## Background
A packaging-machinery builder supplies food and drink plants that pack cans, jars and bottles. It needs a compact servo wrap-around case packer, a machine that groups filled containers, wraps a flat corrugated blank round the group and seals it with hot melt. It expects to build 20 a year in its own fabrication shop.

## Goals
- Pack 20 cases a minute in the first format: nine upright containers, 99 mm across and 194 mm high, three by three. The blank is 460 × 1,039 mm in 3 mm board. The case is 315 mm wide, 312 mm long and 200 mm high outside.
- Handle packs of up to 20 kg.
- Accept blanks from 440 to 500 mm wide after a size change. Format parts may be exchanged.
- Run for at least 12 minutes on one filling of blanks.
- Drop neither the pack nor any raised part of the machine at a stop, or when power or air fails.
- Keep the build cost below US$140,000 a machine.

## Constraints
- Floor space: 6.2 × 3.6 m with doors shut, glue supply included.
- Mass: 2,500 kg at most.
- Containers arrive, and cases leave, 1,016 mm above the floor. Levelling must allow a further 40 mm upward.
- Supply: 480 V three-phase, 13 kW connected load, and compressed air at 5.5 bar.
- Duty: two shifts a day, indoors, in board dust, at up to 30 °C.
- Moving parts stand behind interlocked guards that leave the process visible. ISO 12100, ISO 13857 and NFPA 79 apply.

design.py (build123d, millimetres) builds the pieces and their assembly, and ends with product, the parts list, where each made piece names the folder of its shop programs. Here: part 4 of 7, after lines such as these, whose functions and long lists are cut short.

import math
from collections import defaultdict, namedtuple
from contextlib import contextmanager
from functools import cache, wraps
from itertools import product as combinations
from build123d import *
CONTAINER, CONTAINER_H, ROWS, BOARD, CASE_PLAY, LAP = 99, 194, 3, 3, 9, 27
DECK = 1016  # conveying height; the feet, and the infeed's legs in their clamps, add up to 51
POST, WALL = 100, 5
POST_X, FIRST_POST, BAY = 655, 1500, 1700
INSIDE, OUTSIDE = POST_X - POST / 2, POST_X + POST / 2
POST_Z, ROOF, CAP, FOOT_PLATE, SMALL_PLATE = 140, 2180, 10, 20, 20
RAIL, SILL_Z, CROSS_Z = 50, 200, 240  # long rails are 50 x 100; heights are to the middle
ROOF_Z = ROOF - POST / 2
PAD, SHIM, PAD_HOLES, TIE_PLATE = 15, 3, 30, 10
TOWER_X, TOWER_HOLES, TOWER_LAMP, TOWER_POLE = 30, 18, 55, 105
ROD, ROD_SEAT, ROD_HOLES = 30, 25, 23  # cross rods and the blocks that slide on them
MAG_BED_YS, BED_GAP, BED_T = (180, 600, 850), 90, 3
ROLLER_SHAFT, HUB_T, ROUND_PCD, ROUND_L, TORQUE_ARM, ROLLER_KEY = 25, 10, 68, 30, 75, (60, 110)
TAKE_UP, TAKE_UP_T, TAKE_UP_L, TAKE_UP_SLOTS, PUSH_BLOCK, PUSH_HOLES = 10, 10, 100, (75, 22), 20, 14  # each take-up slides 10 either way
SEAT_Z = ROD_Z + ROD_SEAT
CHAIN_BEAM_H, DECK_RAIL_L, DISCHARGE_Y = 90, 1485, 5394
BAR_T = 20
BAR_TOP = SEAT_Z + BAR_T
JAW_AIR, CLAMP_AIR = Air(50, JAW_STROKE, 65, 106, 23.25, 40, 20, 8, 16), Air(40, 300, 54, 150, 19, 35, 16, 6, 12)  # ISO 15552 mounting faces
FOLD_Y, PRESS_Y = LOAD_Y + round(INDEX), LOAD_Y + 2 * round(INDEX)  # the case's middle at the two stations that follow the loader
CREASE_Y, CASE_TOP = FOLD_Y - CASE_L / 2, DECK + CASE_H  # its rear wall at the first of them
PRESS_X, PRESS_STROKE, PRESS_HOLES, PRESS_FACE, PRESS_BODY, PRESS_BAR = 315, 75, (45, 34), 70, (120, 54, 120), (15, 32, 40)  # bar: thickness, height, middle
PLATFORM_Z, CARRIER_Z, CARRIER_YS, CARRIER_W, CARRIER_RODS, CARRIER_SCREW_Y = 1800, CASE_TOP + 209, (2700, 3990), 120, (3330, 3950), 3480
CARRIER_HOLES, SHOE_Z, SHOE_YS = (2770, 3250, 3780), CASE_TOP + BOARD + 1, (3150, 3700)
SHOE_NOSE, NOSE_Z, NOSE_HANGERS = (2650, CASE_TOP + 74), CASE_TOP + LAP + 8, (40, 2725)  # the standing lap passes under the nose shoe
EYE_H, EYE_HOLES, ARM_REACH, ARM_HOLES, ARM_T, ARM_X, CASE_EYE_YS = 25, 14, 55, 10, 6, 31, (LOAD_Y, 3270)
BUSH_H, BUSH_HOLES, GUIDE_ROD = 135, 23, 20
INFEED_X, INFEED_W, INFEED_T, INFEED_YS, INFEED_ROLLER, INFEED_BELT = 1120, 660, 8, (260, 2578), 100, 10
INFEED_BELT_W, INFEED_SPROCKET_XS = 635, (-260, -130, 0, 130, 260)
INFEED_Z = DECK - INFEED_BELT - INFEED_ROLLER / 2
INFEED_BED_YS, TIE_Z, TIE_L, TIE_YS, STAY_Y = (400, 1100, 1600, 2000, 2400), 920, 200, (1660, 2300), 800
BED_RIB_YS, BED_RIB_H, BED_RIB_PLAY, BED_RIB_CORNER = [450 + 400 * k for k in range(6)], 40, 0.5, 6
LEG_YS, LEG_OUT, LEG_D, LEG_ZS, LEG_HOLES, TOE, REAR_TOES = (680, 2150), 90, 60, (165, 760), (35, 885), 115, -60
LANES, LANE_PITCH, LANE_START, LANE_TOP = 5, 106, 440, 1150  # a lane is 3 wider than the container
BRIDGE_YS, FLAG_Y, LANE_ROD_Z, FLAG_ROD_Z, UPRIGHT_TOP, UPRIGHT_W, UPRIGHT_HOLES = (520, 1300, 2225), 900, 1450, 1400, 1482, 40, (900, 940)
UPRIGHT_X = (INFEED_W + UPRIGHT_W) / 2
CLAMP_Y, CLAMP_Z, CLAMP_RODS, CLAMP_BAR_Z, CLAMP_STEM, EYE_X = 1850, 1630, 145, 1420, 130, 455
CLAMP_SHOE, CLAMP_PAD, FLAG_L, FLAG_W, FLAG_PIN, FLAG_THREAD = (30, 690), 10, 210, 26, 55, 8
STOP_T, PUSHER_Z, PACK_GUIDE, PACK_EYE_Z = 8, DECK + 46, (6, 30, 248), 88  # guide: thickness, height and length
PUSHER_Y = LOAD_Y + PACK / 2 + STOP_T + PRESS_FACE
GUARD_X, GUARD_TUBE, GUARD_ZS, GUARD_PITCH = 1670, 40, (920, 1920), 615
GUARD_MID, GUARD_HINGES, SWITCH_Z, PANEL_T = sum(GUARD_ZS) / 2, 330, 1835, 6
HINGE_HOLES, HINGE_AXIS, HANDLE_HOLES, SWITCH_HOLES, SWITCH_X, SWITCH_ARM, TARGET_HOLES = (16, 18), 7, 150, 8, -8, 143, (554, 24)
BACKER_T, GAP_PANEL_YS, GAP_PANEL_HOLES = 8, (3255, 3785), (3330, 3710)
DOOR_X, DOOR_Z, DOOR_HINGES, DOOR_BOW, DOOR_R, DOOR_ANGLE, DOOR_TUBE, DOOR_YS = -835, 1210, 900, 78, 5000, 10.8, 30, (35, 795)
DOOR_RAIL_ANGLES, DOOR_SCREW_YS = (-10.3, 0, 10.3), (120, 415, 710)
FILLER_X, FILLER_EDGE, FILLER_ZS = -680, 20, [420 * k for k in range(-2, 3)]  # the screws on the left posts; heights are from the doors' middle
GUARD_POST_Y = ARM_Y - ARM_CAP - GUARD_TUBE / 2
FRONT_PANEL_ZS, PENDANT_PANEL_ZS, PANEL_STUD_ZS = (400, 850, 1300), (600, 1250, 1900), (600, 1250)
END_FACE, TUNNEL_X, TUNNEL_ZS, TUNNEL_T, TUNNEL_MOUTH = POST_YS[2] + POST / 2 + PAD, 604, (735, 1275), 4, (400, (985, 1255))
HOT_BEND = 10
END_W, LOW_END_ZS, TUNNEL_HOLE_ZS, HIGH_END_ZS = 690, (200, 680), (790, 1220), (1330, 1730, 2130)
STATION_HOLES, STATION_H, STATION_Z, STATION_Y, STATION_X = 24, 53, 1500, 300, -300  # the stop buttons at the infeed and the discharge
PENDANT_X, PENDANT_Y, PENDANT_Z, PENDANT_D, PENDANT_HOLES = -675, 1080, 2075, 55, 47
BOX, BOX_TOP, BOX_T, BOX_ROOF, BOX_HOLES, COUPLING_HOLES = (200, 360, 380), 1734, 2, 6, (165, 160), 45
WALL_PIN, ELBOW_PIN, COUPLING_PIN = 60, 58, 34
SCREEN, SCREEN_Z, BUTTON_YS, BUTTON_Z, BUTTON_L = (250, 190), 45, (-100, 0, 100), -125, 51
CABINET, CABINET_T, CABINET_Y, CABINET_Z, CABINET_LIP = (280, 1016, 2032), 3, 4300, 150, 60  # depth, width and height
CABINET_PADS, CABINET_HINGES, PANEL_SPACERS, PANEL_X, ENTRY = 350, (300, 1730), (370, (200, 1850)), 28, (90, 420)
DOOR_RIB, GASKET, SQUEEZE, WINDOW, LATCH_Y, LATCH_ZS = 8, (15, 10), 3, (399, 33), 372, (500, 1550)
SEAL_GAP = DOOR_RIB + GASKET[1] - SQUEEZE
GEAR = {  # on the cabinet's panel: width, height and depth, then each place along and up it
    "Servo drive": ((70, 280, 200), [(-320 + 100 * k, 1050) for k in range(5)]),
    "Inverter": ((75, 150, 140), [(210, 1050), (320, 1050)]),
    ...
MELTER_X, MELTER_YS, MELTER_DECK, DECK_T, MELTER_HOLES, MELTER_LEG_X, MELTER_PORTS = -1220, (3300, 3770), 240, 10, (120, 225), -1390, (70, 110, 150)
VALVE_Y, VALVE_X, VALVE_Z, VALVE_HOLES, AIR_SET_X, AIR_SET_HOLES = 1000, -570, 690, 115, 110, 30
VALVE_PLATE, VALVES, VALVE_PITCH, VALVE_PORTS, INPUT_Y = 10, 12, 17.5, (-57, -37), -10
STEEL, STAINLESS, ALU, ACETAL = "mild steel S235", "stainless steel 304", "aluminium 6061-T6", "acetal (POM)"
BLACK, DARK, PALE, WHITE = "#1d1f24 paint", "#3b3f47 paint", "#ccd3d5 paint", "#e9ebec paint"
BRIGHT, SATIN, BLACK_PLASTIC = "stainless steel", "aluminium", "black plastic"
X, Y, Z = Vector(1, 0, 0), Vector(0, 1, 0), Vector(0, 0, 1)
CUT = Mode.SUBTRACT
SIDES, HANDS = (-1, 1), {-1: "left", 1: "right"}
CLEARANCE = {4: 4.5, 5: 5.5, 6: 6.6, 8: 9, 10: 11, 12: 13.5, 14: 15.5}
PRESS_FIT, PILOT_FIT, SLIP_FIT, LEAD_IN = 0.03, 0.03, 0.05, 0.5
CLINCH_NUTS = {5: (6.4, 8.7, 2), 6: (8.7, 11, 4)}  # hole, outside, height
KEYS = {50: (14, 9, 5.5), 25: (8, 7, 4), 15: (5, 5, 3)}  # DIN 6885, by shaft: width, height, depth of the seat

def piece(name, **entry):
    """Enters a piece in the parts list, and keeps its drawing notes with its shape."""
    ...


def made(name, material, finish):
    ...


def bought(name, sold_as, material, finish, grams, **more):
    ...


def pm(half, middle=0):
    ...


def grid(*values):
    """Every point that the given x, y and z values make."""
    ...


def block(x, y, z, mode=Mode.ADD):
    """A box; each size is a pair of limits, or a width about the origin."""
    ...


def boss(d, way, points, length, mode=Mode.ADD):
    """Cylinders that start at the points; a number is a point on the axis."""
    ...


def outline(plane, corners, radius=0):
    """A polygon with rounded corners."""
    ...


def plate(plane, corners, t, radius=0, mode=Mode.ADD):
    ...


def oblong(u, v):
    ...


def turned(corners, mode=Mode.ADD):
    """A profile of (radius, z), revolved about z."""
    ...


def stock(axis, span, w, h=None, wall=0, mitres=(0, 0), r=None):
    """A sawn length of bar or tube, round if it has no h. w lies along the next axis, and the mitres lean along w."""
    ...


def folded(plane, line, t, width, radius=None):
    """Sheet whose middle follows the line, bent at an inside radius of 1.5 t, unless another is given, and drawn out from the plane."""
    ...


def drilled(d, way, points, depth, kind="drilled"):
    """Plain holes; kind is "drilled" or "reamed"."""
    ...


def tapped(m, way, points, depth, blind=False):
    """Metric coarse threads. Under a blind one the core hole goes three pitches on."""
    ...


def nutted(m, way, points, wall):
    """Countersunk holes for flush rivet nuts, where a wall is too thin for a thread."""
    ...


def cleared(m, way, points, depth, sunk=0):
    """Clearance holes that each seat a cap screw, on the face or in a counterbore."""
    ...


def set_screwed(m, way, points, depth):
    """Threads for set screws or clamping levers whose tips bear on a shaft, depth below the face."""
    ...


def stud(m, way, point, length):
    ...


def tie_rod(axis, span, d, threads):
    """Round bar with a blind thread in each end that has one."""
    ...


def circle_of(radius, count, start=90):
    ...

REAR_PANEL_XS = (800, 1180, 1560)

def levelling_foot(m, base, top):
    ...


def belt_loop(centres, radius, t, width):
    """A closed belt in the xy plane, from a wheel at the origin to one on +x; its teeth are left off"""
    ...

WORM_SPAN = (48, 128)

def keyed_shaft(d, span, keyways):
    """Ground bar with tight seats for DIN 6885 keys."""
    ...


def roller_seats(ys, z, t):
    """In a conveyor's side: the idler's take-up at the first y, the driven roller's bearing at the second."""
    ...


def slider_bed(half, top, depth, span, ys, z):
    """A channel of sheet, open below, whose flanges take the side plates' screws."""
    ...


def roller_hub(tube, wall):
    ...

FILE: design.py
@bought("Handwheel", "disc handwheel 160, hub tapped M20", "aluminium", BLACK, 750)
def make_handwheel():
    with BuildPart() as p:
        turned([(0, 0), (22, 0), (22, 28), (66, 32), (70, 26), (80, 28), (80, 44), (68, 46), (64, 38), (0, 38)])
        boss(20, Z, grid(72, 0, 43), 60)
        tapped(20, -Z, grid(0, 0, 38), 38)
    return p.part


NOSE_LINE = [SHOE_NOSE, (SHOE_NOSE[0] + 55, NOSE_Z + 1.5), (CREASE_Y - 155, NOSE_Z + 1.5)]


@made("Nose shoe", STAINLESS, BRIGHT)
def make_nose_shoe():  # lays the top panel back, and lets the lap pass upright
    with BuildPart() as p:
        folded(Plane.YZ.offset(-110), NOSE_LINE, 3, 220)
    return p.part


@made("Wrap shoe", STAINLESS, BRIGHT)
def make_wrap_shoe():  # holds the top panel flat, then the folded lap while its glue sets
    with BuildPart() as p:
        folded(Plane.YZ.offset(-110), [(CREASE_Y + 42, SHOE_Z + 20), (CREASE_Y + 80, SHOE_Z + 1.5), (PRESS_Y - 90, SHOE_Z + 1.5)], 3, 220)
    return p.part


@made("Wrap bar", STAINLESS, BRIGHT)
def make_wrap_bar():
    with BuildPart() as p:
        stock("X", pm(385), 20, 20, 2)
    return p.part

@made("Shoe hanger", STAINLESS, BRIGHT)
def make_shoe_hanger():
    with BuildPart() as p:
        tie_rod("Z", (SHOE_Z + 3, CARRIER_Z), 25, (0, 8))
    return p.part


@made("Nose hanger", STAINLESS, BRIGHT)
def make_nose_hanger():
    with BuildPart() as p:
        tie_rod("Z", (NOSE_Z + 3, CARRIER_Z), 25, (0, 8))
    return p.part


# ---------------------------------------------------------------- infeed: x is measured from its middle
INFEED_INSIDE = INFEED_W / 2 - INFEED_T


@made("Infeed side", STAINLESS, BRIGHT)
def make_infeed_side():
    with BuildPart() as p:
        plate(Plane.YZ, oblong((INFEED_YS[0] - 52, PUSHER_Y + 45), (860, DECK + 4)), INFEED_T, 25)
        roller_seats(INFEED_YS, INFEED_Z, INFEED_T)
        tapped(8, X, grid(0, (*BRIDGE_YS, FLAG_Y, CLAMP_Y), UPRIGHT_HOLES) + grid(0, INFEED_YS[1], INFEED_Z - TORQUE_ARM), INFEED_T)
        tapped(8, X, grid(0, [y for leg in LEG_YS for y in pm(LEG_HOLES[0], leg)], LEG_HOLES[1]), INFEED_T)
        cleared(6, X, grid(0, INFEED_BED_YS, DECK - 36), INFEED_T)
        cleared(8, X, grid(0, pm(22, PUSHER_Y), SEAT_Z + BAR_T / 2), INFEED_T)
        cleared(10, X, grid(0, (*TIE_YS, STAY_Y), TIE_Z), INFEED_T)
    return p.part


@made("Infeed bed", STAINLESS, BRIGHT)
def make_infeed_bed():
    with BuildPart() as p:
        slider_bed(INFEED_INSIDE, DECK - INFEED_BELT, 50, (INFEED_YS[0] + BED_GAP, INFEED_YS[1] - 65), INFEED_BED_YS, DECK - 36)
    return p.part


@made("Bed rib", STAINLESS, BRIGHT)
def make_bed_rib():  # keeps the infeed's bed flat under the queue and the lane clamp; stitch-welded by TIG to the bed and its flanges, and pickled with paste
    end = INFEED_INSIDE - BED_T - BED_RIB_PLAY
    half = [(end, -BED_RIB_H), (end, -BED_RIB_CORNER), (end - BED_RIB_CORNER, 0)]
    with BuildPart() as p:
        plate(Plane.XZ.offset(-BED_T / 2), half + [(-x, z) for x, z in half[::-1]], BED_T, 2)
    return p.part


@made("Infeed roller", STEEL, "zinc steel")
def make_infeed_roller():
    with BuildPart() as p:
        stock("X", pm(INFEED_INSIDE - 2), INFEED_ROLLER, wall=4)
    return p.part


@made("Infeed hub", STEEL, "zinc steel")
def make_infeed_hub():
    with BuildPart() as p:
        roller_hub(INFEED_ROLLER, 4)
    return p.part


@made("Infeed axle", STEEL, "zinc steel")
def make_infeed_axle():
    with BuildPart() as p:
        stock("X", pm(INFEED_W / 2 + TAKE_UP_T + ROUND_L + 10), ROLLER_SHAFT - SLIP_FIT)
    return p.part


@made("Infeed shaft", STEEL, "zinc steel")
def make_infeed_shaft():
    outer, key = INFEED_W / 2, ROLLER_KEY[1] - ROLLER_KEY[0]
    with BuildPart() as p:
        keyed_shaft(ROLLER_SHAFT, (-outer - ROUND_L - 10, outer + WORM_SPAN[1] + 16), [pm(key / 2, x) for x in (*INFEED_SPROCKET_XS, outer + sum(ROLLER_KEY) / 2)])
    return p.part


@bought("Infeed sprocket", "sprocket for a modular belt of 12.7 pitch, 27 teeth, bore 25, keyway 8", ACETAL, "white plastic", 230)
def make_infeed_sprocket():  # the teeth's tips, which reach into the belt, are left off
    with BuildPart() as p:
        with BuildSketch(Plane.XY.offset(-8)):
            Circle(INFEED_ROLLER / 2)
            with PolarLocations(INFEED_ROLLER / 2, 27, 180 / 27):
                Circle(3.5, mode=CUT)
        extrude(amount=16)
        boss(56, Z, -22, 44)
        boss(ROLLER_SHAFT, Z, -22, 44, CUT)
        block((0, ROLLER_SHAFT / 2 + 3.3), KEYS[ROLLER_SHAFT][0], 44, CUT)
        set_screwed(6, -X, grid(28, 0, 15), 28 - ROLLER_SHAFT / 2 - 3)
    return p.part


@bought("Infeed belt", "mat-top chain (modular belt) of low-friction acetal, 12.7 pitch, 635 wide, grey, closed in place by a hinge rod", ACETAL, "#8f949d plastic", 27000)
def make_infeed_belt():  # slides under the waiting containers at a friction of 0.2; its modules are drawn as one band
    with BuildPart() as p:
        belt_loop(INFEED_YS[1] - INFEED_YS[0], INFEED_ROLLER / 2, INFEED_BELT, INFEED_BELT_W)
    return p.part


@made("Infeed tie", STAINLESS, BRIGHT)
def make_infeed_tie():
    with BuildPart() as p:
        tie_rod("X", (0, TIE_L), ROD, (10, 10))
    return p.part


@bought("Leg head", "conveyor side mounting bracket for 60 tube, reinforced polyamide", "PA6-GF30", BLACK_PLASTIC, 750)
def make_leg_head():
    with BuildPart() as p:
        block((0, 12), 100, pm(20, LEG_HOLES[1]))
        plate(Plane.XZ.offset(-18), [(0, 905), (0, 800), (LEG_OUT - 30, LEG_ZS[1]), (LEG_OUT + 30, LEG_ZS[1]), (LEG_OUT + 20, 800), (25, 905)], 36)
        boss(78, Z, grid(LEG_OUT, 0, 678), 100)
        boss(LEG_D, Z, grid(LEG_OUT, 0, 678), LEG_ZS[1] - 678, CUT)
        cleared(8, -X, grid(12, pm(LEG_HOLES[0]), LEG_HOLES[1]), 12)
        set_screwed(8, Y, grid(LEG_OUT, -39, 705), 39 - LEG_D / 2)
    return p.part


LEG_TIE_Z, TOE_Z = 197, 62


@bought("Leg base", "conveyor bipod base for 60 tube with a socket for a 25 tie bar, reinforced polyamide", "PA6-GF30", BLACK_PLASTIC, 1300)
def make_leg_base():
    with BuildPart() as p:
        reach = TOE * math.sqrt(2)
        for side in (-1, 1):
            upright = Plane((0, 0, 0), x_dir=(1, side, 0), z_dir=(side, -1, 0)).offset(-20)
            plate(upright, [(0, 165), (50, 165), (reach - 22, 100), (reach - 22, TOE_Z), (reach + 22, TOE_Z), (reach + 22, 125), (75, 222), (0, 226)], 40, 12)
        boss(80, Z, 150, 78)
        boss(46, -X, grid(0, 0, LEG_TIE_Z), 100)
        boss(LEG_D, Z, LEG_ZS[0], 80, CUT)
        boss(25, -X, grid(-45, 0, LEG_TIE_Z), 60, CUT)
        tapped(16, Z, grid(TOE, pm(TOE), TOE_Z), 48)
        set_screwed(8, -X, grid(40, 0, 200), 40 - LEG_D / 2)
        set_screwed(8, Y, grid(-80, -23, LEG_TIE_Z), 10.5)
    return p.part


@bought("Leg foot", "levelling foot M16 x 60, base 80, 800 kg", "steel", "#4a4a4c paint", 380)
def make_leg_foot():
    with BuildPart() as p:
        levelling_foot(16, 80, 100)
    return p.part


@made("Infeed leg", STAINLESS, BRIGHT)
def make_infeed_leg():
    with BuildPart() as p:
        stock("Z", LEG_ZS, LEG_D, wall=2)
    return p.part


@made("Leg tie", STAINLESS, BRIGHT)
def make_leg_tie():
    with BuildPart() as p:
        stock("X", pm(INFEED_W / 2 + LEG_OUT - 45), 25, wall=2)
    return p.part


@made("Lane upright", ALU, SATIN)
def make_lane_upright():
    with BuildPart() as p:
        stock("Z", (UPRIGHT_HOLES[0] - 20, UPRIGHT_TOP), UPRIGHT_W, 30)
        cleared(8, -X, grid(UPRIGHT_W / 2, 0, UPRIGHT_HOLES), UPRIGHT_W)
        drilled(GUIDE_ROD + 0.25, -X, grid(UPRIGHT_W / 2, 0, (FLAG_ROD_Z, LANE_ROD_Z)), UPRIGHT_W)
        set_screwed(8, Y, grid(0, -15, (FLAG_ROD_Z, LANE_ROD_Z)), 15 - GUIDE_ROD / 2)
        tapped(6, -Z, grid(pm(12), 0, UPRIGHT_TOP), 14, blind=True)
    return p.part


@made("Lane rod", STAINLESS, BRIGHT)
def make_lane_rod():
    with BuildPart() as p:
        stock("X", pm(UPRIGHT_X + UPRIGHT_W / 2), GUIDE_ROD)
    return p.part


@made("Lane plate", STAINLESS, BRIGHT)
def make_lane_plate():  # the last ear holds its far end in line
    with BuildPart() as p:
        ears = [corner for y in BRIDGE_YS[::-1] for corner in ((y + 60, LANE_TOP), (y + 22, LANE_ROD_Z + 22), (y - 22, LANE_ROD_Z + 22), (y - 60, LANE_TOP))]
        plate(Plane.YZ.offset(-2), [(LANE_START, DECK + 9), (BRIDGE_YS[-1] + 22, DECK + 9), *ears[1:]], 4, 8)
        drilled(GUIDE_ROD + 1, X, grid(-2, BRIDGE_YS, LANE_ROD_Z), 4)
    return p.part


@made("Lane collar", STAINLESS, BRIGHT)
def make_lane_collar():
    with BuildPart() as p:
        turned([(10.125, 0), (17.5, 0), (17.5, 24), (16.5, 25), (10.125, 25)])
        set_screwed(8, -X, grid(17.5, 0, 14), 7.5)
    return p.part


@made("Flag", ACETAL, BLACK_PLASTIC)
def make_flag():  # rides on the containers; at a gap it falls plumb. Lanes that aren't in use have no pin
    with BuildPart() as p:
        plate(Plane.YZ.offset(-FLAG_W / 2), [(-20, 26), (-20, -25), (-10, -FLAG_L), (10, -FLAG_L), (20, -25), (20, 26)], FLAG_W, 6)
        drilled(GUIDE_ROD + 0.25, -X, grid(FLAG_W / 2, 0, 0), FLAG_W)
        tapped(8, -Z, grid(0, 0, 26), FLAG_THREAD, blind=True)  # the pin is screwed home, as a stud is
    return p.part


@piece("Flag pin", bought=f"ROD M8x{FLAG_PIN}", material="steel", finish="zinc steel")
def make_flag_pin():
    with BuildPart() as p:
        boss(8, -Z, 0, FLAG_PIN)
    return p.part


@bought("Set collar", "shaft collar DIN 705 A 20, stainless", STAINLESS, BRIGHT, 53)
def make_set_collar():
    with BuildPart() as p:
        turned([(GUIDE_ROD / 2 + 0.05, 0), (16, 0), (16, 14), (GUIDE_ROD / 2 + 0.05, 14)])
        set_screwed(6, -X, grid(16, 0, 7), 16 - GUIDE_ROD / 2)
    return p.part


@made("Sensor bar", ALU, SATIN)
def make_sensor_bar():
    with BuildPart() as p:
        stock("X", (-UPRIGHT_X - 45, EYE_X + 25), 40, 15)
        cleared(6, -Z, grid([x for side in pm(UPRIGHT_X) for x in pm(12, side)], 0, 7.5), 15)
        tapped(5, Z, grid(pm(16, EYE_X), 0, -7.5), 15)
    return p.part


@bought("Photo eye", "retro-reflective photoelectric sensor 24 V, PNP, M12 plug, class 1 laser with a spot of 2 mm", "PBT", "#e39a1c plastic", 70)
def make_photo_eye():  # looks across the lanes through the spare holes of the flags' uprights
    with BuildPart() as p:
        plate(Plane.XY.offset(-42), oblong(50, 30), 42, 5)
        boss(18, -X, grid(-24, 0, LANE_ROD_Z - UPRIGHT_TOP), 9)  # lens
        boss(12, -Y, grid(0, -15, -21), 8)  # plug
        cleared(5, Z, grid(pm(16), 0, -42), 42)
    return p.part


@bought("Reflector", "self-adhesive micro-prism reflector, 28 across", "acrylic", "white plastic", 2.5)
def make_reflector():
    with BuildPart() as p:
        boss(28, Z, 0, 4)
    return p.part


@made("Clamp post", ALU, SATIN)
def make_clamp_post():
    with BuildPart() as p:
        stock("Z", (UPRIGHT_HOLES[0] - 20, CLAMP_Z), UPRIGHT_W, 60)
        cleared(8, -X, grid(UPRIGHT_W / 2, 0, UPRIGHT_HOLES), UPRIGHT_W)
        tapped(8, -Z, grid(0, pm(18), CLAMP_Z), 16, blind=True)
    return p.part


@made("Clamp bridge", ALU, SATIN)
def make_clamp_bridge():
    with BuildPart() as p:
        plate(Plane.XY, oblong(2 * UPRIGHT_X + UPRIGHT_W, 100), 15, 8)
        drilled(CLAMP_AIR.collar + 0.5, Z, grid(0, 0, 0), 15)
        drilled(22, Z, grid(pm(CLAMP_RODS), 0, 0), 15)
        cleared(8, -Z, grid(pm(UPRIGHT_X), pm(18), 15), 15)
        cleared(6, Z, grid(pm(CLAMP_AIR.holes), pm(CLAMP_AIR.holes), 0) + grid([x for rod in pm(CLAMP_RODS) for x in pm(BUSH_HOLES, rod)], 0, 0), 15)
    return p.part


LANE_XS, STEM_Y = [(k - (LANES - 1) / 2) * LANE_PITCH for k in range(LANES)], 19


@made("Clamp bar", ALU, SATIN)
def make_clamp_bar():
    with BuildPart() as p:
        stock("X", pm(240), 60, BAR_T)
        tapped(CLAMP_AIR.thread, -Z, grid(0, 0, BAR_T / 2), BAR_T)
        cleared(10, Z, grid(pm(CLAMP_RODS), 0, -BAR_T / 2), BAR_T)
        cleared(8, -Z, grid(LANE_XS, pm(STEM_Y), BAR_T / 2), BAR_T)
    return p.part


@made("Clamp rod", STAINLESS, BRIGHT)
def make_clamp_rod():
    with BuildPart() as p:
        tie_rod("Z", (0, 570), GUIDE_ROD, (10, 0))
    return p.part


@made("Clamp stem", ALU, SATIN)
def make_clamp_stem():
    with BuildPart() as p:
        tie_rod("Z", (0, CLAMP_STEM), 20, (6, 8))
    return p.part


@made("Clamp shoe", ALU, SATIN)
def make_clamp_shoe():  # lies flat on seven containers, up to the one behind the pack, so that none can tip
    with BuildPart() as p:
        stock("Y", pm(CLAMP_SHOE[1] / 2), BAR_T, CLAMP_SHOE[0])
        cleared(6, Z, grid(0, pm(STEM_Y), -BAR_T / 2), BAR_T, 7)
    return p.part


@made("Clamp pad", "foam", "black rubber")
def make_clamp_pad():
    with BuildPart() as p:
        plate(Plane.XY.offset(-CLAMP_PAD), oblong(*CLAMP_SHOE), CLAMP_PAD, 3)
    return p.part


@made("Pusher bridge", ALU, SATIN)
def make_pusher_bridge():
    with BuildPart() as p:
        stock("X", pm(INFEED_INSIDE), 80, BAR_T)
        cleared(8, Z, grid(pm(PRESS_HOLES[0]), 0, -BAR_T / 2), BAR_T)
        for side in (-1, 1):
            tapped(8, X * -side, grid(side * INFEED_INSIDE, pm(22), 0), 16, blind=True)
    return p.part


@made("Stop post", ALU, SATIN)
def make_stop_post():
    with BuildPart() as p:
        tie_rod("Z", (BAR_TOP, PUSHER_Z - PRESS_BODY[1] / 2), 30, (8, 8))
    return p.part


PACK_GUIDE_X = ROWS * LANE_PITCH / 2 - 0.5 + PACK_GUIDE[0] / 2


@made("Stop plate", STAINLESS, BRIGHT)
def make_stop_plate():
    with BuildPart() as p:
        plate(Plane.XY, oblong(2 * PACK_GUIDE_X + PACK_GUIDE[0] + 6, 82), STOP_T, 3)
        tapped(6, Z, grid(pm(PRESS_HOLES[0]), pm(PRESS_HOLES[1]), 0), STOP_T)
    return p.part


@made("Pack guide", STAINLESS, BRIGHT)
def make_pack_guide():  # carries the outer lane plates on to the stop, below the gripper
    with BuildPart() as p:
        stock("Z", (STOP_T, STOP_T + PACK_GUIDE[2]), *PACK_GUIDE[:2])
    return p.part


@made("Eye plate", ALU, SATIN)
def make_eye_plate():  # an eye for each lane sees that the pack is complete
    with BuildPart() as p:
        plate(Plane.XY.offset(-ARM_T), [(-58, -14), (58, -14), (LANE_PITCH + 14, PACK_EYE_Z - 25), (LANE_PITCH + 14, PACK_EYE_Z + 24), (-LANE_PITCH - 14, PACK_EYE_Z + 24), (-LANE_PITCH - 14, PACK_EYE_Z - 25)], ARM_T, 5)
        cleared(8, Z, grid(pm(PRESS_HOLES[0]), 0, -ARM_T), ARM_T)
        tapped(5, -Z, grid(LANE_XS[1:-1], pm(EYE_HOLES, PACK_EYE_Z), 0), ARM_T)
    return p.part


# ---------------------------------------------------------------- guards: a door's origin is on its hinge line, with x outward and y toward its free edge
def hinge_leaf(side, knuckles):
    block((-HINGE_AXIS, -1), (side * 7.2, side * 26), 56)
    for low, high in knuckles:
        boss(2 * HINGE_AXIS - 0.4, Z, low, high - low)
        block((-HINGE_AXIS + 0.5, -1), (0, side * 8), (low, high))
    cleared(6, -X, grid(-1, side * HINGE_HOLES[0], pm(HINGE_HOLES[1])), HINGE_AXIS - 1)


HINGE = "torque hinge 52 x 56 with a friction cartridge of 3 N m, black die-cast zinc"


@bought("Hinge frame leaf", HINGE, "zinc", BLACK, 75)
def make_hinge_frame_leaf():
    with BuildPart() as p:
        hinge_leaf(-1, [(-28, -14), (14, 28)])
        boss(6, Z, -14, 28)
    return p.part


@bought("Hinge door leaf", HINGE, "zinc", BLACK, 60)
def make_hinge_door_leaf():
    with BuildPart() as p:
        hinge_leaf(1, [(-13.9, 13.9)])
        boss(6.1, Z, -14, 28, CUT)
    return p.part


@bought("Door switch", "inductive safety switch in a door stop housing, two channels, 24 V", "PBT", "#d8323c plastic", 120)
def make_door_switch():
    with BuildPart() as p:
        plate(Plane.XZ.offset(-22), [(17, -17), (17, 17), (-70, 17), (-103, 9), (-103, -9), (-70, -17)], 22, 4)
        cleared(5, -Y, grid(0, 22, pm(SWITCH_HOLES)), 22)
    return p.part


@made("Switch target", STAINLESS, BRIGHT)
def make_switch_target():  # metal for the switch to sense on a door that has no frame
    with BuildPart() as p:
        plate(Plane.YZ, oblong(28, 64), 5, 3)
        tapped(5, X, grid(0, 0, pm(TARGET_HOLES[1])), 5)
    return p.part


def tubular_handle(lean):
    """Its feet stand on x = 0 and lean apart, to suit a bowed door."""
    for side in (-1, 1):
        way = Vector(math.cos(lean), 0, side * math.sin(lean))
        boss(26, way, grid(0, 0, side * HANDLE_HOLES), 60)
        tapped(6, way, grid(0, 0, side * HANDLE_HOLES), 18, blind=True)
    boss(20, Z, grid(46, 0, -HANDLE_HOLES), 2 * HANDLE_HOLES)


HANDLE_LEAN = math.asin(HANDLE_HOLES / (DOOR_R + 5))


@bought("Door handle", "tubular handle, holes 300 apart", "PA6", BLACK_PLASTIC, 190)
def make_door_handle():
    with BuildPart() as p:
        tubular_handle(0)
    return p.part


@bought("Bowed door handle", "tubular handle with swivel feet, holes 300 apart", "PA6", BLACK_PLASTIC, 190)
def make_bowed_door_handle():
    with BuildPart() as p:
        tubular_handle(HANDLE_LEAN)
    return p.part


DOOR_W, DOOR_H, DOOR_HANDLE_Y = GUARD_PITCH - GUARD_TUBE - 5, GUARD_ZS[1] - GUARD_ZS[0] - GUARD_TUBE - 10, 510
GUARD_HINGE_ZS = [z for mid in pm(GUARD_HINGES) for z in pm(HINGE_HOLES[1], mid)]


@made("Guard door", "PC", "clear")
def make_guard_door():
    with BuildPart() as p:
        plate(Plane.YZ.offset(-HINGE_AXIS - PANEL_T), oblong((2.5, DOOR_W), DOOR_H), PANEL_T, 8)
        drilled(CLEARANCE[6], -X, grid(-HINGE_AXIS, HINGE_HOLES[0], GUARD_HINGE_ZS), PANEL_T)
        cleared(6, -X, grid(-HINGE_AXIS, DOOR_HANDLE_Y, pm(HANDLE_HOLES)), PANEL_T)
        cleared(5, -X, grid(-HINGE_AXIS, TARGET_HOLES[0], pm(TARGET_HOLES[1], SWITCH_Z - GUARD_MID)), PANEL_T)
    return p.part


@made("Hinge backer", STAINLESS, BRIGHT)
def make_hinge_backer():
    with BuildPart() as p:
        plate(Plane.YZ, oblong(22, 58), BACKER_T, 3)
        tapped(6, X, grid(0, 0, pm(HINGE_HOLES[1])), BACKER_T)
    return p.part


@made("Side panel", "PC", "clear")
def make_side_panel():
    with BuildPart() as p:
        plate(Plane.YZ, oblong((-12, GUARD_PITCH + 20), DOOR_H + 50), PANEL_T, 8)
        cleared(6, -X, grid(PANEL_T, [y + GUARD_TUBE / 2 + 2 - HINGE_HOLES[0] for y in (0, GUARD_PITCH)], pm(GUARD_HINGES + HINGE_HOLES[1])), PANEL_T)
        cleared(5, X, grid(0, pm(STATION_HOLES, STATION_Y), STATION_Z - GUARD_MID), PANEL_T)
    return p.part


@made("Rear panel", "PC", "clear")
def make_rear_panel():
    with BuildPart() as p:
        plate(Plane.XZ, oblong((OUTSIDE + 5, GUARD_X - 25), (GUARD_ZS[0] - 20, GUARD_ZS[1] + 20)), PANEL_T, 8)
        cleared(6, Y, grid(REAR_PANEL_XS, -PANEL_T, GUARD_ZS), PANEL_T)
    return p.part


@made("Gap panel", "PC", "clear")
def make_gap_panel():  # between the middle post and the cabinet
    with BuildPart() as p:
        plate(Plane.YZ, oblong(GAP_PANEL_YS, (SILL_Z - 25, ROOF_Z + 25)), PANEL_T, 8)
        cleared(6, -X, grid(PANEL_T, GAP_PANEL_HOLES, (SILL_Z, ROOF_Z)), PANEL_T)
    return p.part


@made("Front panel", "PC", "clear")
def make_front_panel():
    with BuildPart() as p:
        plate(Plane.XZ, oblong((POST_X - OUTSIDE - PAD - PANEL_T, 285), (170, FRONT_PANEL_ZS[2] + 40)), PANEL_T, 8)
        cleared(6, Y, grid(0, -PANEL_T, FRONT_PANEL_ZS), PANEL_T)
    return p.part


@made("Pendant panel", "PC", "clear")
def make_pendant_panel():  # closes the operator's side of the blank pick, from the front guard to the first post; the operator box looks through it
    with BuildPart() as p:
        plate(Plane.YZ, [(GUARD_POST_Y - 20, 440), (FIRST_POST + 45, 440), (FIRST_POST + 45, 2020), (1000, 2020), (850, 1790), (GUARD_POST_Y - 20, 1400)], PANEL_T, 8)
        plate(Plane.YZ, oblong(pm(BOX[1] / 2 + 6, PENDANT_Y), (BOX_TOP - BOX[2] - 6, BOX_TOP + 20)), PANEL_T, 8, CUT)
        cleared(6, X, grid(0, FIRST_POST, PENDANT_PANEL_ZS) + grid(0, GUARD_POST_Y, PANEL_STUD_ZS), PANEL_T)
    return p.part


@made("End guard", "PC", "clear")
def make_end_guard():  # a tunnel from the last posts to the discharge, whose mouth just passes the case
    root, mouth = END_FACE + TUNNEL_T / 2, DISCHARGE_Y - TUNNEL_T / 2
    half = [(END_W, root), (TUNNEL_X, root), (TUNNEL_X, mouth)]
    with BuildPart() as p:
        folded(Plane.XY.offset(TUNNEL_ZS[0]), [(-x, y) for x, y in half] + half[::-1], TUNNEL_T, TUNNEL_ZS[1] - TUNNEL_ZS[0], HOT_BEND)
        plate(Plane.XZ.offset(-DISCHARGE_Y), oblong(*TUNNEL_MOUTH), TUNNEL_T, 10, CUT)
        cleared(6, -Y, grid(pm(POST_X), END_FACE + TUNNEL_T, TUNNEL_HOLE_ZS), TUNNEL_T)
    return p.part


@made("Tunnel lid", "PC", "clear")
def make_tunnel_lid():
    with BuildPart() as p:
        plate(Plane.XY, oblong(2 * TUNNEL_X + TUNNEL_T, (END_FACE, DISCHARGE_Y)), TUNNEL_T, HOT_BEND + TUNNEL_T)
    return p.part


def end_panel(low, high, zs):
    plate(Plane.XZ.offset(-END_FACE - PANEL_T), oblong(2 * END_W, (low, high)), PANEL_T, 8)
    cleared(6, -Y, grid(pm(POST_X), END_FACE + PANEL_T, zs), PANEL_T)


@made("High end panel", "PC", "clear")
def make_high_end_panel():
    with BuildPart() as p:
        end_panel(TUNNEL_ZS[1] + TUNNEL_T + 2, ROOF, HIGH_END_ZS)
        cleared(5, Y, grid(pm(STATION_HOLES, STATION_X), END_FACE, STATION_Z), PANEL_T)
    return p.part


@made("Low end panel", "PC", "clear")
def make_low_end_panel():
    with BuildPart() as p:
        end_panel(POST_Z, TUNNEL_ZS[0] - TUNNEL_T - 2, LOW_END_ZS)
    return p.part


STOP_STATION = "emergency stop station, yellow box with a mushroom 40, two channels, turn to release"


@bought("Station box", STOP_STATION, "PC", "#e3c21c plastic", 160)
def make_station_box():
    with BuildPart() as p:
        plate(Plane.XY, oblong(68, 68), STATION_H, 6)
        boss(18, Y, grid(0, 33, 22), 15)  # cable gland
        tapped(5, Z, grid(pm(STATION_HOLES), 0, 0), 14, blind=True)
    return p.part


@bought("Station button", STOP_STATION, "PA6", "#d8222c plastic", 30)
def make_station_button():
    with BuildPart() as p:
        mushroom()
    return p.part


def on_bow(angle, out):
    """The place at that angle up the door's bow, out beyond the frame's outer face; its x points outward."""
    return Pos(DOOR_BOW - DOOR_R, 0, 0) * Rot(0, -angle, 0) * Pos(DOOR_R + out, 0, 0)


def bow_holes(drill, size, angle, ys, out, depth, outward=False):
    way = on_bow(angle, 1 if outward else -1).position - on_bow(angle, 0).position
    drill(size, way, [(on_bow(angle, out) * Pos(0, y, 0)).position for y in ys], depth + 0.01)


BOW_AXIS, BOW_PANEL = Axis((DOOR_BOW - DOOR_R, 0, 0), (0, -1, 0)), 5
HANDLE_ANGLES = pm(math.degrees(HANDLE_LEAN))


def door_bow():
    with BuildSketch(Plane(on_bow(-DOOR_ANGLE, -DOOR_TUBE / 2))) as section:
        RectangleRounded(DOOR_TUBE, DOOR_TUBE, 3)
        RectangleRounded(DOOR_TUBE - 4, DOOR_TUBE - 4, 1, mode=CUT)
    revolve(section.sketch, BOW_AXIS, 2 * DOOR_ANGLE)


@made("Door bow", STAINLESS, BRIGHT)
def make_door_bow():
    with BuildPart() as p:
        door_bow()
    return p.part


@made("Handle bow", STAINLESS, BRIGHT)
def make_handle_bow():
    with BuildPart() as p:
        door_bow()
        for angle in HANDLE_ANGLES:
            bow_holes(cleared, 6, angle, [0], 0, 2)
            bow_holes(drilled, 11, angle, [0], -DOOR_TUBE - 0.05, 2.1, True)  # the screw's head passes, and seats on the outer wall
    return p.part


@made("Door rail", STAINLESS, BRIGHT)
def make_door_rail():
    with BuildPart() as p:
        stock("Y", (DOOR_YS[0] + DOOR_TUBE, DOOR_YS[1] - DOOR_TUBE), DOOR_TUBE, DOOR_TUBE, 2)
        nutted(5, -X, grid(DOOR_TUBE / 2, DOOR_SCREW_YS, 0), 2)
    return p.part


@made("Hinge tab", STAINLESS, BRIGHT)
def make_hinge_tab():
    with BuildPart() as p:
        plate(Plane.YZ.offset(-HINGE_AXIS - 6), oblong((3, DOOR_YS[0]), 56), 6)
        tapped(6, -X, grid(-HINGE_AXIS, HINGE_HOLES[0], pm(HINGE_HOLES[1])), 6)
    return p.part


@made("Guard strap", STEEL, BLACK)
def make_guard_strap():  # in the place of a hinge, on the leaf that is fixed
    with BuildPart() as p:
        plate(Plane.YZ.offset(-HINGE_AXIS), oblong(52, 56), CAP, 3)
        cleared(6, -X, grid(CAP - HINGE_AXIS, pm(HINGE_HOLES[0]), pm(HINGE_HOLES[1])), CAP)
    return p.part


@made("Bow filler", "PC", "clear")
def make_bow_filler():  # closes the space between a post and the bowed leaf beside it, which swings round its edge
    screws = DOOR_X - HINGE_AXIS - FILLER_X
    low, crown, high = (on_bow(angle, -DOOR_TUBE).position for angle in (-DOOR_ANGLE, 0, DOOR_ANGLE))
    with BuildPart() as p:
        with BuildSketch(Plane.XZ.offset(-PAD - PANEL_T)) as shape:
            with BuildLine():
                ThreePointArc(*[(point.X, point.Z) for point in (low, crown, high)])
                Polyline((high.X, high.Z), (screws - FILLER_EDGE, high.Z), (screws - FILLER_EDGE, low.Z), (low.X, low.Z))
            make_face()
            fillet(shape.vertices(), 8)
        extrude(amount=PANEL_T)
        cleared(6, -Y, grid(screws, PAD + PANEL_T, FILLER_ZS), PANEL_T)
    return p.part


@made("Bowed panel", "PC", "clear")
def make_bowed_panel():
    with BuildPart() as p:
        plane = Plane(on_bow(-DOOR_ANGLE, 0))
        revolve(outline(plane, oblong((0, BOW_PANEL), DOOR_YS)), BOW_AXIS, 2 * DOOR_ANGLE)
        for angle in DOOR_RAIL_ANGLES:
            bow_holes(cleared, 5, angle, DOOR_SCREW_YS, BOW_PANEL, BOW_PANEL)
        for angle in HANDLE_ANGLES:
            bow_holes(drilled, CLEARANCE[6], angle, [DOOR_YS[1] - DOOR_TUBE / 2], BOW_PANEL, BOW_PANEL)
    return p.part


# ---------------------------------------------------------------- pendant, tower, cabinet, melter and air set
POST_FRONT = FIRST_POST - POST / 2 - PAD


@bought("Wall joint", "pendant arm wall joint for 55 tube", "aluminium", WHITE, 900)
def make_wall_joint():
    with BuildPart() as p:
        plate(Plane.XZ, oblong(76, 120), 12, 8)
        boss(72, -Y, 12, 70)
        boss(PENDANT_D, -Y, 30, 52, CUT)
        boss(30, -Y, 0, 30, CUT)
        cleared(10, Y, grid(0, -12, pm(PENDANT_HOLES)), 12)
        set_screwed(8, -Z, grid(0, -WALL_PIN, 36), 39 - PENDANT_D / 2)
    return p.part


@made("Pendant pad", STEEL, BLACK)
def make_pendant_pad():
    with BuildPart() as p:
        plate(Plane.XZ, oblong(44, 120), PAD, 3)
        tapped(10, Y, grid(0, -PAD, pm(PENDANT_HOLES)), PAD)
        plate(Plane.XZ, oblong((-22, 12), 24), PAD, mode=CUT)  # the cables' way out
    return p.part


@bought("Pendant elbow", "pendant arm elbow for 55 tube", "aluminium", WHITE, 800)
def make_pendant_elbow():
    with BuildPart() as p:
        Sphere(42)
        boss(72, Y, 0, 75)
        boss(72, -Z, 0, 75)
        boss(PENDANT_D, Y, 35, 40, CUT)
        boss(PENDANT_D, -Z, 35, 40, CUT)
        boss(44, Y, -22, 60, CUT)
        boss(44, -Z, 0, 40, CUT)
        set_screwed(8, -X, grid(36, ELBOW_PIN, 0) + grid(36, 0, -ELBOW_PIN), 39 - PENDANT_D / 2)
    return p.part


@bought("Box coupling", "pendant enclosure coupling for 55 tube", "aluminium", WHITE, 600)
def make_box_coupling():
    with BuildPart() as p:
        plate(Plane.XY, oblong(116, 116), 12, 14)
        turned([(0, 12), (44, 12), (36, 50), (0, 50)])
        boss(PENDANT_D, Z, 12, 38, CUT)
        boss(44, Z, 0, 12, CUT)
        cleared(6, -Z, grid(pm(COUPLING_HOLES), pm(COUPLING_HOLES), 12), 12)
        set_screwed(8, -X, grid(41, 0, COUPLING_PIN), 44 - PENDANT_D / 2)
    return p.part


@made("Pendant arm", STEEL, WHITE)
def make_pendant_arm():
    with BuildPart() as p:
        stock("Y", (PENDANT_Y + 35, POST_FRONT - 30), PENDANT_D, wall=3)
        drilled(8.1, -Z, grid(0, POST_FRONT - WALL_PIN, PENDANT_D / 2), 4)  # the fittings' set screws pin the tubes
        drilled(8.1, -X, grid(PENDANT_D / 2, PENDANT_Y + ELBOW_PIN, 0), 4)
    return p.part


@made("Pendant drop", STEEL, WHITE)
def make_pendant_drop():
    with BuildPart() as p:
        stock("Z", (BOX_TOP + 12, PENDANT_Z - 35), PENDANT_D, wall=3)
        drilled(8.1, -X, grid(PENDANT_D / 2, 0, (BOX_TOP + COUPLING_PIN, PENDANT_Z - ELBOW_PIN)), 4)
    return p.part


def lipped_shell(back, front, half, lip, t, span):
    """Back, two sides and two return lips; the sizes are to the outside."""
    b, f, s = back + math.copysign(t / 2, front - back), front - math.copysign(t / 2, front - back), half - t / 2
    folded(Plane.XY.offset(span[0]), [(f, lip - half), (f, -s), (b, -s), (b, s), (f, s), (f, half - lip)], t, span[1] - span[0])


BOX_MID = -BOX[2] / 2
BOX_SCREWS = (pm(BOX_HOLES[1]), pm(BOX_HOLES[0], BOX_MID))
SCREEN_SCREWS = (pm(SCREEN[0] / 2 + 9), pm(70, BOX_MID + SCREEN_Z))


@made("Box shell", "steel DC01", PALE)
def make_box_shell():
    with BuildPart() as p:
        lipped_shell(BOX[0] / 2, -BOX[0] / 2, BOX[1] / 2, 32, BOX_T, (4 - BOX[2], -BOX_ROOF))
        drilled(CLINCH_NUTS[5][0], X, grid(-BOX[0] / 2, *BOX_SCREWS), BOX_T)
    return p.part


@made("Box top", STEEL, PALE)
def make_box_top():
    with BuildPart() as p:
        plate(Plane.XY, oblong(*BOX[:2]), BOX_ROOF, 5)
        drilled(44, Z, grid(0, 0, 0), BOX_ROOF)
        tapped(6, Z, grid(pm(COUPLING_HOLES), pm(COUPLING_HOLES), 0), BOX_ROOF)
    return p.part


@made("Box floor", STEEL, PALE)
def make_box_floor():
    with BuildPart() as p:
        plate(Plane.XY, oblong(*BOX[:2]), 4, 5)
    return p.part


@made("Box face", STAINLESS, PALE)
def make_box_face():
    with BuildPart() as p:
        plate(Plane.YZ.offset(-3), oblong(BOX[1], (-BOX[2], 0)), 3, 5)
        plate(Plane.YZ.offset(-3), oblong(SCREEN[0], pm(SCREEN[1] / 2, BOX_MID + SCREEN_Z)), 3, 2, CUT)
        drilled(22.5, X, grid(-3, BUTTON_YS, BOX_MID + BUTTON_Z), 3)
        cleared(5, X, grid(-3, *BOX_SCREWS), 3)
        cleared(5, -X, grid(0, *SCREEN_SCREWS), 3)
    return p.part


@bought("Touch screen", "touch screen panel 10 inch, 24 V 20 W", "PC", BLACK_PLASTIC, 1500)
def make_touch_screen():
    with BuildPart() as p:
        plate(Plane.YZ.offset(-18), oblong(SCREEN[0] + 34, pm(SCREEN[1] / 2 + 14, BOX_MID + SCREEN_Z)), 15, 6)
        block((-18, -17), SCREEN[0] - 35, pm(SCREEN[1] / 2 - 15, BOX_MID + SCREEN_Z), CUT)
        block((-3, 42), SCREEN[0] - 3, pm(SCREEN[1] / 2 - 1.5, BOX_MID + SCREEN_Z))
        tapped(5, -X, grid(-3, *SCREEN_SCREWS), 10.5, blind=True)
    return p.part


def mushroom():
    turned([(0, 0), (15, 0), (15, 10), (11, 10), (11, 18), (20, 20), (20, 28), (12, 34), (0, 35)])


def button_body():
    """The threaded neck, and the contacts with their terminals behind it."""
    stud(22, -Z, (0, 0, 0), 16)
    boss(19, -Z, 16, BUTTON_L - 16)


@bought("Emergency stop", "emergency stop button 22 mm, mushroom 40, two channels, turn to release", "PA6", "#d8222c plastic", 55)
def make_emergency_stop():
    with BuildPart() as p:
        mushroom()
        button_body()
    return p.part


@bought("Push button", "push button 22 mm, lit, 24 V", "PA6", "#2f9e55 plastic", 32)
def make_push_button():
    with BuildPart() as p:
        turned([(0, 0), (15, 0), (14, 12), (11, 12), (11, 10), (0, 10)])
        button_body()
    return p.part


@bought("Fixing nut", "ring nut M22, octagonal, for mounting in a panel", "PA6", BLACK_PLASTIC, 3)
def make_fixing_nut():
    with BuildPart() as p:
        plate(Plane.XY.offset(-8), circle_of(16, 8), 8)
        tapped(22, -Z, grid(0, 0, 0), 8)
    return p.part


TOWER = "signal tower 60, 24 V, green, amber, red and sounder, on a pole"


@bought("Tower base", TOWER, "PC", BLACK_PLASTIC, 140)
def make_tower_base():
    with BuildPart() as p:
        plate(Plane.XY, oblong(34, 54), 6, 6)
        boss(22, Z, 6, TOWER_POLE - 16)
        boss(60, Z, TOWER_POLE - 10, 10)
        cleared(6, -Z, grid(0, pm(TOWER_HOLES), 6), 6)
    return p.part


def tower_lens():
    turned([(0, 0), (29, 0), (30, 3), (30, TOWER_LAMP - 3), (29, TOWER_LAMP), (0, TOWER_LAMP)])


@bought("Green lamp", TOWER, "PC", "#0e9a55 plastic", 70)
def make_green_lamp():
    with BuildPart() as p:
        tower_lens()
    return p.part


@bought("Amber lamp", TOWER, "PC", "#f2641a plastic", 70)
def make_amber_lamp():
    with BuildPart() as p:
        tower_lens()
    return p.part


@bought("Red lamp", TOWER, "PC", "#a5162f plastic", 70)
def make_red_lamp():
    with BuildPart() as p:
        tower_lens()
    return p.part


@bought("Sounder", TOWER, "PC", "#34354a plastic", 180)
def make_sounder():
    with BuildPart() as p:
        turned([(0, 0), (30, 0), (30, 50), (28, 52), (28, 58), (30, 60), (30, 118), (28, 122), (0, 122)])
    return p.part


SPACER_POINTS = (pm(PANEL_SPACERS[0]), PANEL_SPACERS[1])
CABINET_HINGE_Y = CABINET_LIP - CABINET[1] / 2 + 2
CABINET_HINGE_ZS = [z for mid in CABINET_HINGES for z in pm(HINGE_HOLES[1], mid)]
ENTRY_X, MAINS_AT = 170, (140, -420)
ENTRY_HOLES = [(36 * (k % 2) - 18, 30 * (k // 2) - 195) for k in range(28)]


@made("Cabinet shell", STEEL, PALE)
def make_cabinet_shell():
    with BuildPart() as p:
        lipped_shell(0, CABINET[0], CABINET[1] / 2, CABINET_LIP, CABINET_T, (CABINET_T, CABINET[2] - CABINET_T))
        cleared(10, -X, grid(CABINET_T, [y for pad in pm(CABINET_PADS) for y in pm(PAD_HOLES, pad)], (SILL_Z - CABINET_Z, ROOF_Z - CABINET_Z)), CABINET_T)
        cleared(6, X, grid(0, *SPACER_POINTS), CABINET_T)
        drilled(CLINCH_NUTS[6][0], -X, grid(CABINET[0], CABINET_HINGE_Y - HINGE_HOLES[0], CABINET_HINGE_ZS), CABINET_T)
    return p.part


SEAL_X = CABINET[0] - CABINET_T - SEAL_GAP


def round_window(out):
    return oblong(pm(WINDOW[0] + out), (WINDOW[1] - out, CABINET[2] - WINDOW[1] + out))

@made("Seal frame", STEEL, PALE)
def make_seal_frame():
    with BuildPart() as p:
        face = Plane.YZ.offset(SEAL_X - CABINET_T)
        plate(face, oblong(CABINET[1] - 2 * CABINET_T, (CABINET_T, CABINET[2] - CABINET_T)), CABINET_T)
        plate(face, round_window(0), CABINET_T, 10, CUT)
    return p.part


@made("Door stiffener", STEEL, PALE)
def make_door_stiffener():  # keeps the door flat, and presses on the gasket
    face = Plane.YZ.offset(CABINET[0] - CABINET_T - DOOR_RIB)
    with BuildPart() as p:
        plate(face, round_window(GASKET[0] + 6), DOOR_RIB, GASKET[0] + 16)
        plate(face, round_window(-2), DOOR_RIB, 8, CUT)
    return p.part


@bought("Door gasket", "self-adhesive hollow EPDM sponge profile 15 x 10, joined to a ring, 0.06 N a millimetre at a squeeze of 3", "foam rubber", "black rubber", 100)
def make_door_gasket():  # drawn as it is before the door shuts on it, and without its hollow
    face = Plane.YZ.offset(SEAL_X)
    with BuildPart() as p:
        plate(face, round_window(2 + GASKET[0]), GASKET[1], 12 + GASKET[0])
        plate(face, round_window(2), GASKET[1], 12, CUT)
    return p.part


LATCH, LATCH_REACH = "quarter-turn cabinet latch for a hole of 22, sealed, with a slot for its key and detents at both ends", SEAL_GAP + 2 * CABINET_T


@bought("Latch housing", LATCH, "zinc", "chrome", 45)
def make_latch_housing():
    with BuildPart() as p:
        turned([(0, 0), (15, 0), (13, 5), (0, 5)])
        stud(22, -Z, (0, 0, 0), LATCH_REACH - 0.1)
        boss(12.1, Z, -LATCH_REACH, LATCH_REACH + 5, CUT)
    return p.part


@bought("Latch cam", LATCH, "steel", "zinc steel", 50)
def make_latch_cam():  # its tongue turns in behind the seal frame, and its ramps draw the door in by 3
    with BuildPart() as p:
        boss(12, Z, -LATCH_REACH, LATCH_REACH + 4)
        plate(Plane.XY.offset(-LATCH_REACH - 4), oblong((-10, 45), 30), 4, 6)
        for side in SIDES:
            plate(Plane.YZ.offset(10), [(4 * side, -LATCH_REACH), (15 * side, -LATCH_REACH), (15 * side, -LATCH_REACH - SQUEEZE)], 35, mode=CUT)
        block(12, 2, (1, 4), CUT)
    return p.part


@made("Cabinet floor", STEEL, PALE)
def make_cabinet_floor():
    with BuildPart() as p:
        plate(Plane.XY, oblong((0, CABINET[0]), CABINET[1]), CABINET_T, 7.5)
    return p.part


@made("Cabinet roof", STEEL, PALE)
def make_cabinet_roof():
    with BuildPart() as p:
        plate(Plane.XY, oblong((0, CABINET[0]), CABINET[1]), CABINET_T, 7.5)
        plate(Plane.XY, oblong(pm(ENTRY[0] / 2, ENTRY_X), ENTRY[1]), CABINET_T, 5, CUT)
        drilled(34, Z, grid(*MAINS_AT, 0), CABINET_T)
        nutted(6, -Z, grid(ENTRY_X, pm(ENTRY[1] / 2 + 14), CABINET_T) + grid(pm(42, MAINS_AT[0]), MAINS_AT[1], CABINET_T), CABINET_T)
    return p.part


@bought("Cable entry", "split cable entry frame with a gasket and 28 rubber grommets that grip", "PA6", BLACK_PLASTIC, 850)
def make_cable_entry():  # each grommet closes on its cable; all are drawn 12 across
    with BuildPart() as p:
        plate(Plane.XY, oblong(ENTRY[0] + 24, ENTRY[1] + 50), 16, 8)
        boss(12, Z, [Vector(x, y) for x, y in ENTRY_HOLES], 16, CUT)
        cleared(6, -Z, grid(0, pm(ENTRY[1] / 2 + 14), 16), 16)
    return p.part


@bought("Mains hub", "conduit hub with cord grip for the mains, 1 inch", "aluminium", SATIN, 600)
def make_mains_hub():
    with BuildPart() as p:
        plate(Plane.XY, oblong(104, 70), 10, 12)
        turned([(0, 10), (34, 10), (34, 45), (28, 50), (28, 95), (31, 97), (31, 112), (26, 115), (26, 160), (0, 160)])
        boss(33.5, -Z, 0, 12)  # lines the hole in the roof
        boss(24, Z, -12, 172, CUT)
        cleared(6, -Z, grid(pm(42), 0, 10), 10)
    return p.part


@made("Cabinet door", STEEL, PALE)
def make_cabinet_door():
    with BuildPart() as p:
        plate(Plane.YZ.offset(-HINGE_AXIS - CABINET_T), oblong((2.5, -2 * CABINET_HINGE_Y), (6, CABINET[2] - 6)), CABINET_T, 4)
        drilled(CLINCH_NUTS[6][0], -X, grid(-HINGE_AXIS, HINGE_HOLES[0], CABINET_HINGE_ZS), CABINET_T)
        drilled(22.5, -X, grid(-HINGE_AXIS, LATCH_Y - CABINET_HINGE_Y, LATCH_ZS), CABINET_T)
        cleared(6, X, grid(-HINGE_AXIS - CABINET_T, LATCH_Y - CABINET_HINGE_Y, pm(HANDLE_HOLES, CABINET[2] / 2)), CABINET_T)
        (y, z), = GEAR["Disconnect"][1]
        cleared(5, X, grid(-HINGE_AXIS - CABINET_T, pm(25, y - CABINET_HINGE_Y), z), CABINET_T)
        drilled(25, -X, grid(-HINGE_AXIS, y - CABINET_HINGE_Y, z), CABINET_T)
    return p.part


@bought("Disconnect handle", "lockable rotary door handle for the disconnect, yellow", "PA6", "#d9c23a plastic", 150)
def make_disconnect_handle():
    with BuildPart() as p:
        plate(Plane.YZ, oblong(76, 76), 20, 8)
        boss(50, X, 20, 12)
        block((20, 52), 18, (-70, 25))
        tapped(5, X, grid(0, pm(25), 0), 14.5, blind=True)
        boss(24, -X, 0, 18)  # couples to the disconnect's shaft as the door shuts
        boss(14, -X, 4, 14, CUT)
    return p.part


@made("Panel spacer", ALU, SATIN)
def make_panel_spacer():
    with BuildPart() as p:
        length = PANEL_X - CABINET_T
        turned([(3.3, 0), (9.5, 0), (10, 0.5), (10, length - 0.5), (9.5, length), (3.3, length)])
    return p.part


def gear_screws(name):
    w, h, _ = GEAR[name][0]
    return [(0, z) for z in pm(h / 2 + 9)] if h > w else [(y, 0) for y in pm(w / 2 + 9)]


def panel_gear(name, modules):
    """A housing on the panel, x = 0, with two fixing ears and a row of modules or terminals."""
    w, h, d = GEAR[name][0]
    block((0, 4), *((min(w, 30), h + 36) if h > w else (w + 36, min(h, 30))))
    block((0, d - 14), w, h)
    for k in range(modules):
        block((d - 14, d), pm(w / modules / 2 - 2, (k + 0.5) * w / modules - w / 2), h - 36)
    cleared(5, -X, [Vector(4, y, z) for y, z in gear_screws(name)], 4)


@made("Cabinet panel", "galvanised steel DX51D", "zinc steel")
def make_cabinet_panel():
    with BuildPart() as p:
        plate(Plane.YZ, oblong(790, (150, 1900)), 3, 5)
        nutted(6, X, grid(0, *SPACER_POINTS), 3)
        nutted(5, -X, [Vector(3, y + dy, z + dz) for name, (_, places) in GEAR.items() for y, z in places for dy, dz in gear_screws(name)], 3)
    return p.part


@bought("Servo drive", "servo drive 480 V, 8 A, 24 A peak, with safe torque off, a brake output and a built-in braking resistor of 100 W", "PC V0", BLACK_PLASTIC, 3200)
def make_servo_drive():
    with BuildPart() as p:
        panel_gear("Servo drive", 2)
    return p.part


@bought("Inverter", "frequency inverter 480 V 0.4 kW with safe torque off", "PC V0", BLACK_PLASTIC, 1200)
def make_inverter():
    with BuildPart() as p:
        panel_gear("Inverter", 1)
    return p.part


@bought("Controller", "programmable motion controller 24 V with 48 inputs and 32 outputs", "PC V0", "#55585e plastic", 2600)
def make_controller():
    with BuildPart() as p:
        panel_gear("Controller", 8)
    return p.part


@bought("Safety relay", "safety relay 24 V, two channels, monitored reset, with contacts delayed by 0.4 s", "PC V0", "#d8323c plastic", 350)
def make_safety_relay():
    with BuildPart() as p:
        panel_gear("Safety relay", 2)
    return p.part


@bought("Power supply", "power supply 480 V to 24 V, 20 A 480 W", "PC V0", SATIN, 1300)
def make_power_supply():
    with BuildPart() as p:
        panel_gear("Power supply", 1)
    return p.part


@bought("Disconnect", "fused lockable disconnect 480 V 30 A, three poles", "PC V0", "#55585e plastic", 1100)
def make_disconnect():
    with BuildPart() as p:
        panel_gear("Disconnect", 3)
        block((0, CABINET[0] - PANEL_X - 11), 8, 8)  # shaft to the handle
    return p.part


@bought("Breaker bank", "circuit breakers on a DIN rail, 480 V, five of three poles", "PC V0", "white plastic", 1700)
def make_breaker_bank():
    with BuildPart() as p:
        panel_gear("Breaker bank", 5)
    return p.part


@bought("Branch breakers", "motor circuit breakers on a DIN rail with a feed comb, 480 V, five of 10 A and two of 4 A", "PC V0", "white plastic", 2300)
def make_branch_breakers():
    with BuildPart() as p:
        panel_gear("Branch breakers", 7)
    return p.part


@bought("Contactor", "safety contactor 480 V 32 A, coil 24 V", "PC V0", "#55585e plastic", 550)
def make_contactor():
    with BuildPart() as p:
        panel_gear("Contactor", 3)
    return p.part


@bought("Terminal strip", "terminal blocks with earth bar on a DIN rail, 35 mm", "PC V0", "#9a9da2 plastic", 1400)
def make_terminal_strip():
    with BuildPart() as p:
        panel_gear("Terminal strip", 14)
    return p.part


MELTER = "hot melt unit, 10 litre tank with gear pump, 480 V 4 kW, with a 240 V transformer for hoses and guns, with thermostat and thermal fuse"


@bought("Melter base", MELTER, "steel", SATIN, 14000)
def make_melter_base():
    with BuildPart() as p:
        plate(Plane.XY, oblong(300, 2 * MELTER_HOLES[1] + 30), 12, 10)
        block(320, 400, (12, 50))
        cleared(8, -Z, grid(pm(MELTER_HOLES[0]), pm(MELTER_HOLES[1]), 12), 12)
    return p.part


@bought("Melter", MELTER, "ABS", "#1877c9 plastic", 29000)
def make_melter():
    with BuildPart() as p:
        plate(Plane.YZ.offset(-170), [(-205, 50), (205, 50), (205, 460), (20, 460), (-25, 340), (-205, 310)], 340)
        fillet(p.edges().filter_by(lambda e: e.center().Z > 60), 22)
        block(200, (-205, -200), (235, 262), CUT)  # grip of the tank lid
        block(290, (-205, -202), (70, 82), CUT)
        block((-170, -167), (60, 170), (270, 420), CUT)  # control panel
        boss(26, Z, grid(110, MELTER_PORTS, 459), 16)  # hose ports
    return p.part


VALVE_ISLAND = "valve manifold, 12 solenoid valves 24 V, with dump valve, two vacuum ejectors with filters and vacuum switches, and 14 double inputs on its fieldbus"
FILTER_XS, FILTER_Y, FILTER_D, DUMP_KNOB = (-40, 75), -100, 52, (-25, -45)


@bought("Valve manifold", VALVE_ISLAND, "aluminium", SATIN, 2600)
def make_valve_manifold():
    with BuildPart() as p:
        block(2 * VALVE_HOLES + 24, (-20, 0), 90)
        stations = [VALVE_PITCH * (k - (VALVES - 1) / 2) for k in range(VALVES)]
        for x in stations:
            block(pm(8, x), (-70, -20), (-30, 45))
        block((FILTER_XS[0] - 30, FILTER_XS[1] + 25), (FILTER_Y - 28, -70), (-10, 35))  # the filters' heads
        boss(12, -Z, grid(stations, VALVE_PORTS, -30), 14)
        boss(9, -Z, grid([*stations, *pm(stations[-1] + VALVE_PITCH)], INPUT_Y, -45), 6)
        cleared(6, Y, grid(pm(VALVE_HOLES), -20, 0), 20)
    return p.part


@bought("Filter bowl", VALVE_ISLAND, "PC", "#e2622a plastic", 60)
def make_filter_bowl():
    r = FILTER_D / 2
    ribs = [point for z in range(-30, -100, -20) for point in ((r - 6, z), (r, z - 3), (r, z - 11), (r - 6, z - 14))]
    with BuildPart() as p:
        turned([(0, 0), (r - 6, 0), *ribs, (0, ribs[-1][1])])
    return p.part


@bought("Dump knob", VALVE_ISLAND, "PA6", "#e2622a plastic", 25)
def make_dump_knob():
    with BuildPart() as p:
        turned([(0, 0), (10, 0), (10, 14), (27, 16), (27, 34), (20, 42), (0, 42)])
    return p.part


@bought("Air set", "filter regulator with lockable shut-off, 1/2 NPT, 10 bar", "aluminium", BLACK, 1500)
def make_air_set():
    with BuildPart() as p:
        block(84, (-6, 0), 44)
        block(40, (-30, 0), (-60, 10))
        block(80, (-105, -25), (-110, -40))
        with Locations((0, -65, 0)):
            add(Solid.revolve(outline(Plane.XZ, [(0, -110), (43, -110), (43, -230), (14, -275), (8, -300), (0, -300)]).face(), 360, Axis.Z))
        boss(50, Z, grid(0, -65, -40), 50)
        boss(44, -Y, grid(0, -105, -75), 18)
        boss(21.3, -X, grid(40, -65, -75), 15, CUT)  # inlet, 1/2 NPT
        cleared(6, Y, grid(pm(AIR_SET_HOLES), -6, 0), 6)
    return p.part


# ---------------------------------------------------------------- screws
SCREW_LENGTHS = {4: (30,), 5: (10, 12, 16, 20, 30, 35, 50, 70), 6: (12, 16, 20, 25, 30, 40, 55, 90), 8: (20, 25, 30, 50, 65), 10: (16, 20, 25, 30, 45), 12: (90,), 14: (35, 45)}  # what the stores keep
PUSH_SCREW = 30
THICKEST_PACKING = 60
PLASTICS = ("PC", "PA6", ACETAL)
# Screws go in with medium thread locker. It would craze polycarbonate, so there they have a nylon patch, and a wide washer
WASHERED = ("Push block", "Stand leg", "Flange housing", "Lane upright", "Clamp post", "Cabinet shell")  # so are slots
ONE_BY_ONE = ("Pick servo", "Loader servo", "Index servo", "Rotary actuator", "Flange housing", "Jack bracket", "Side plate", "Tie plate")  # their screws stand round a shaft or a case, or far apart
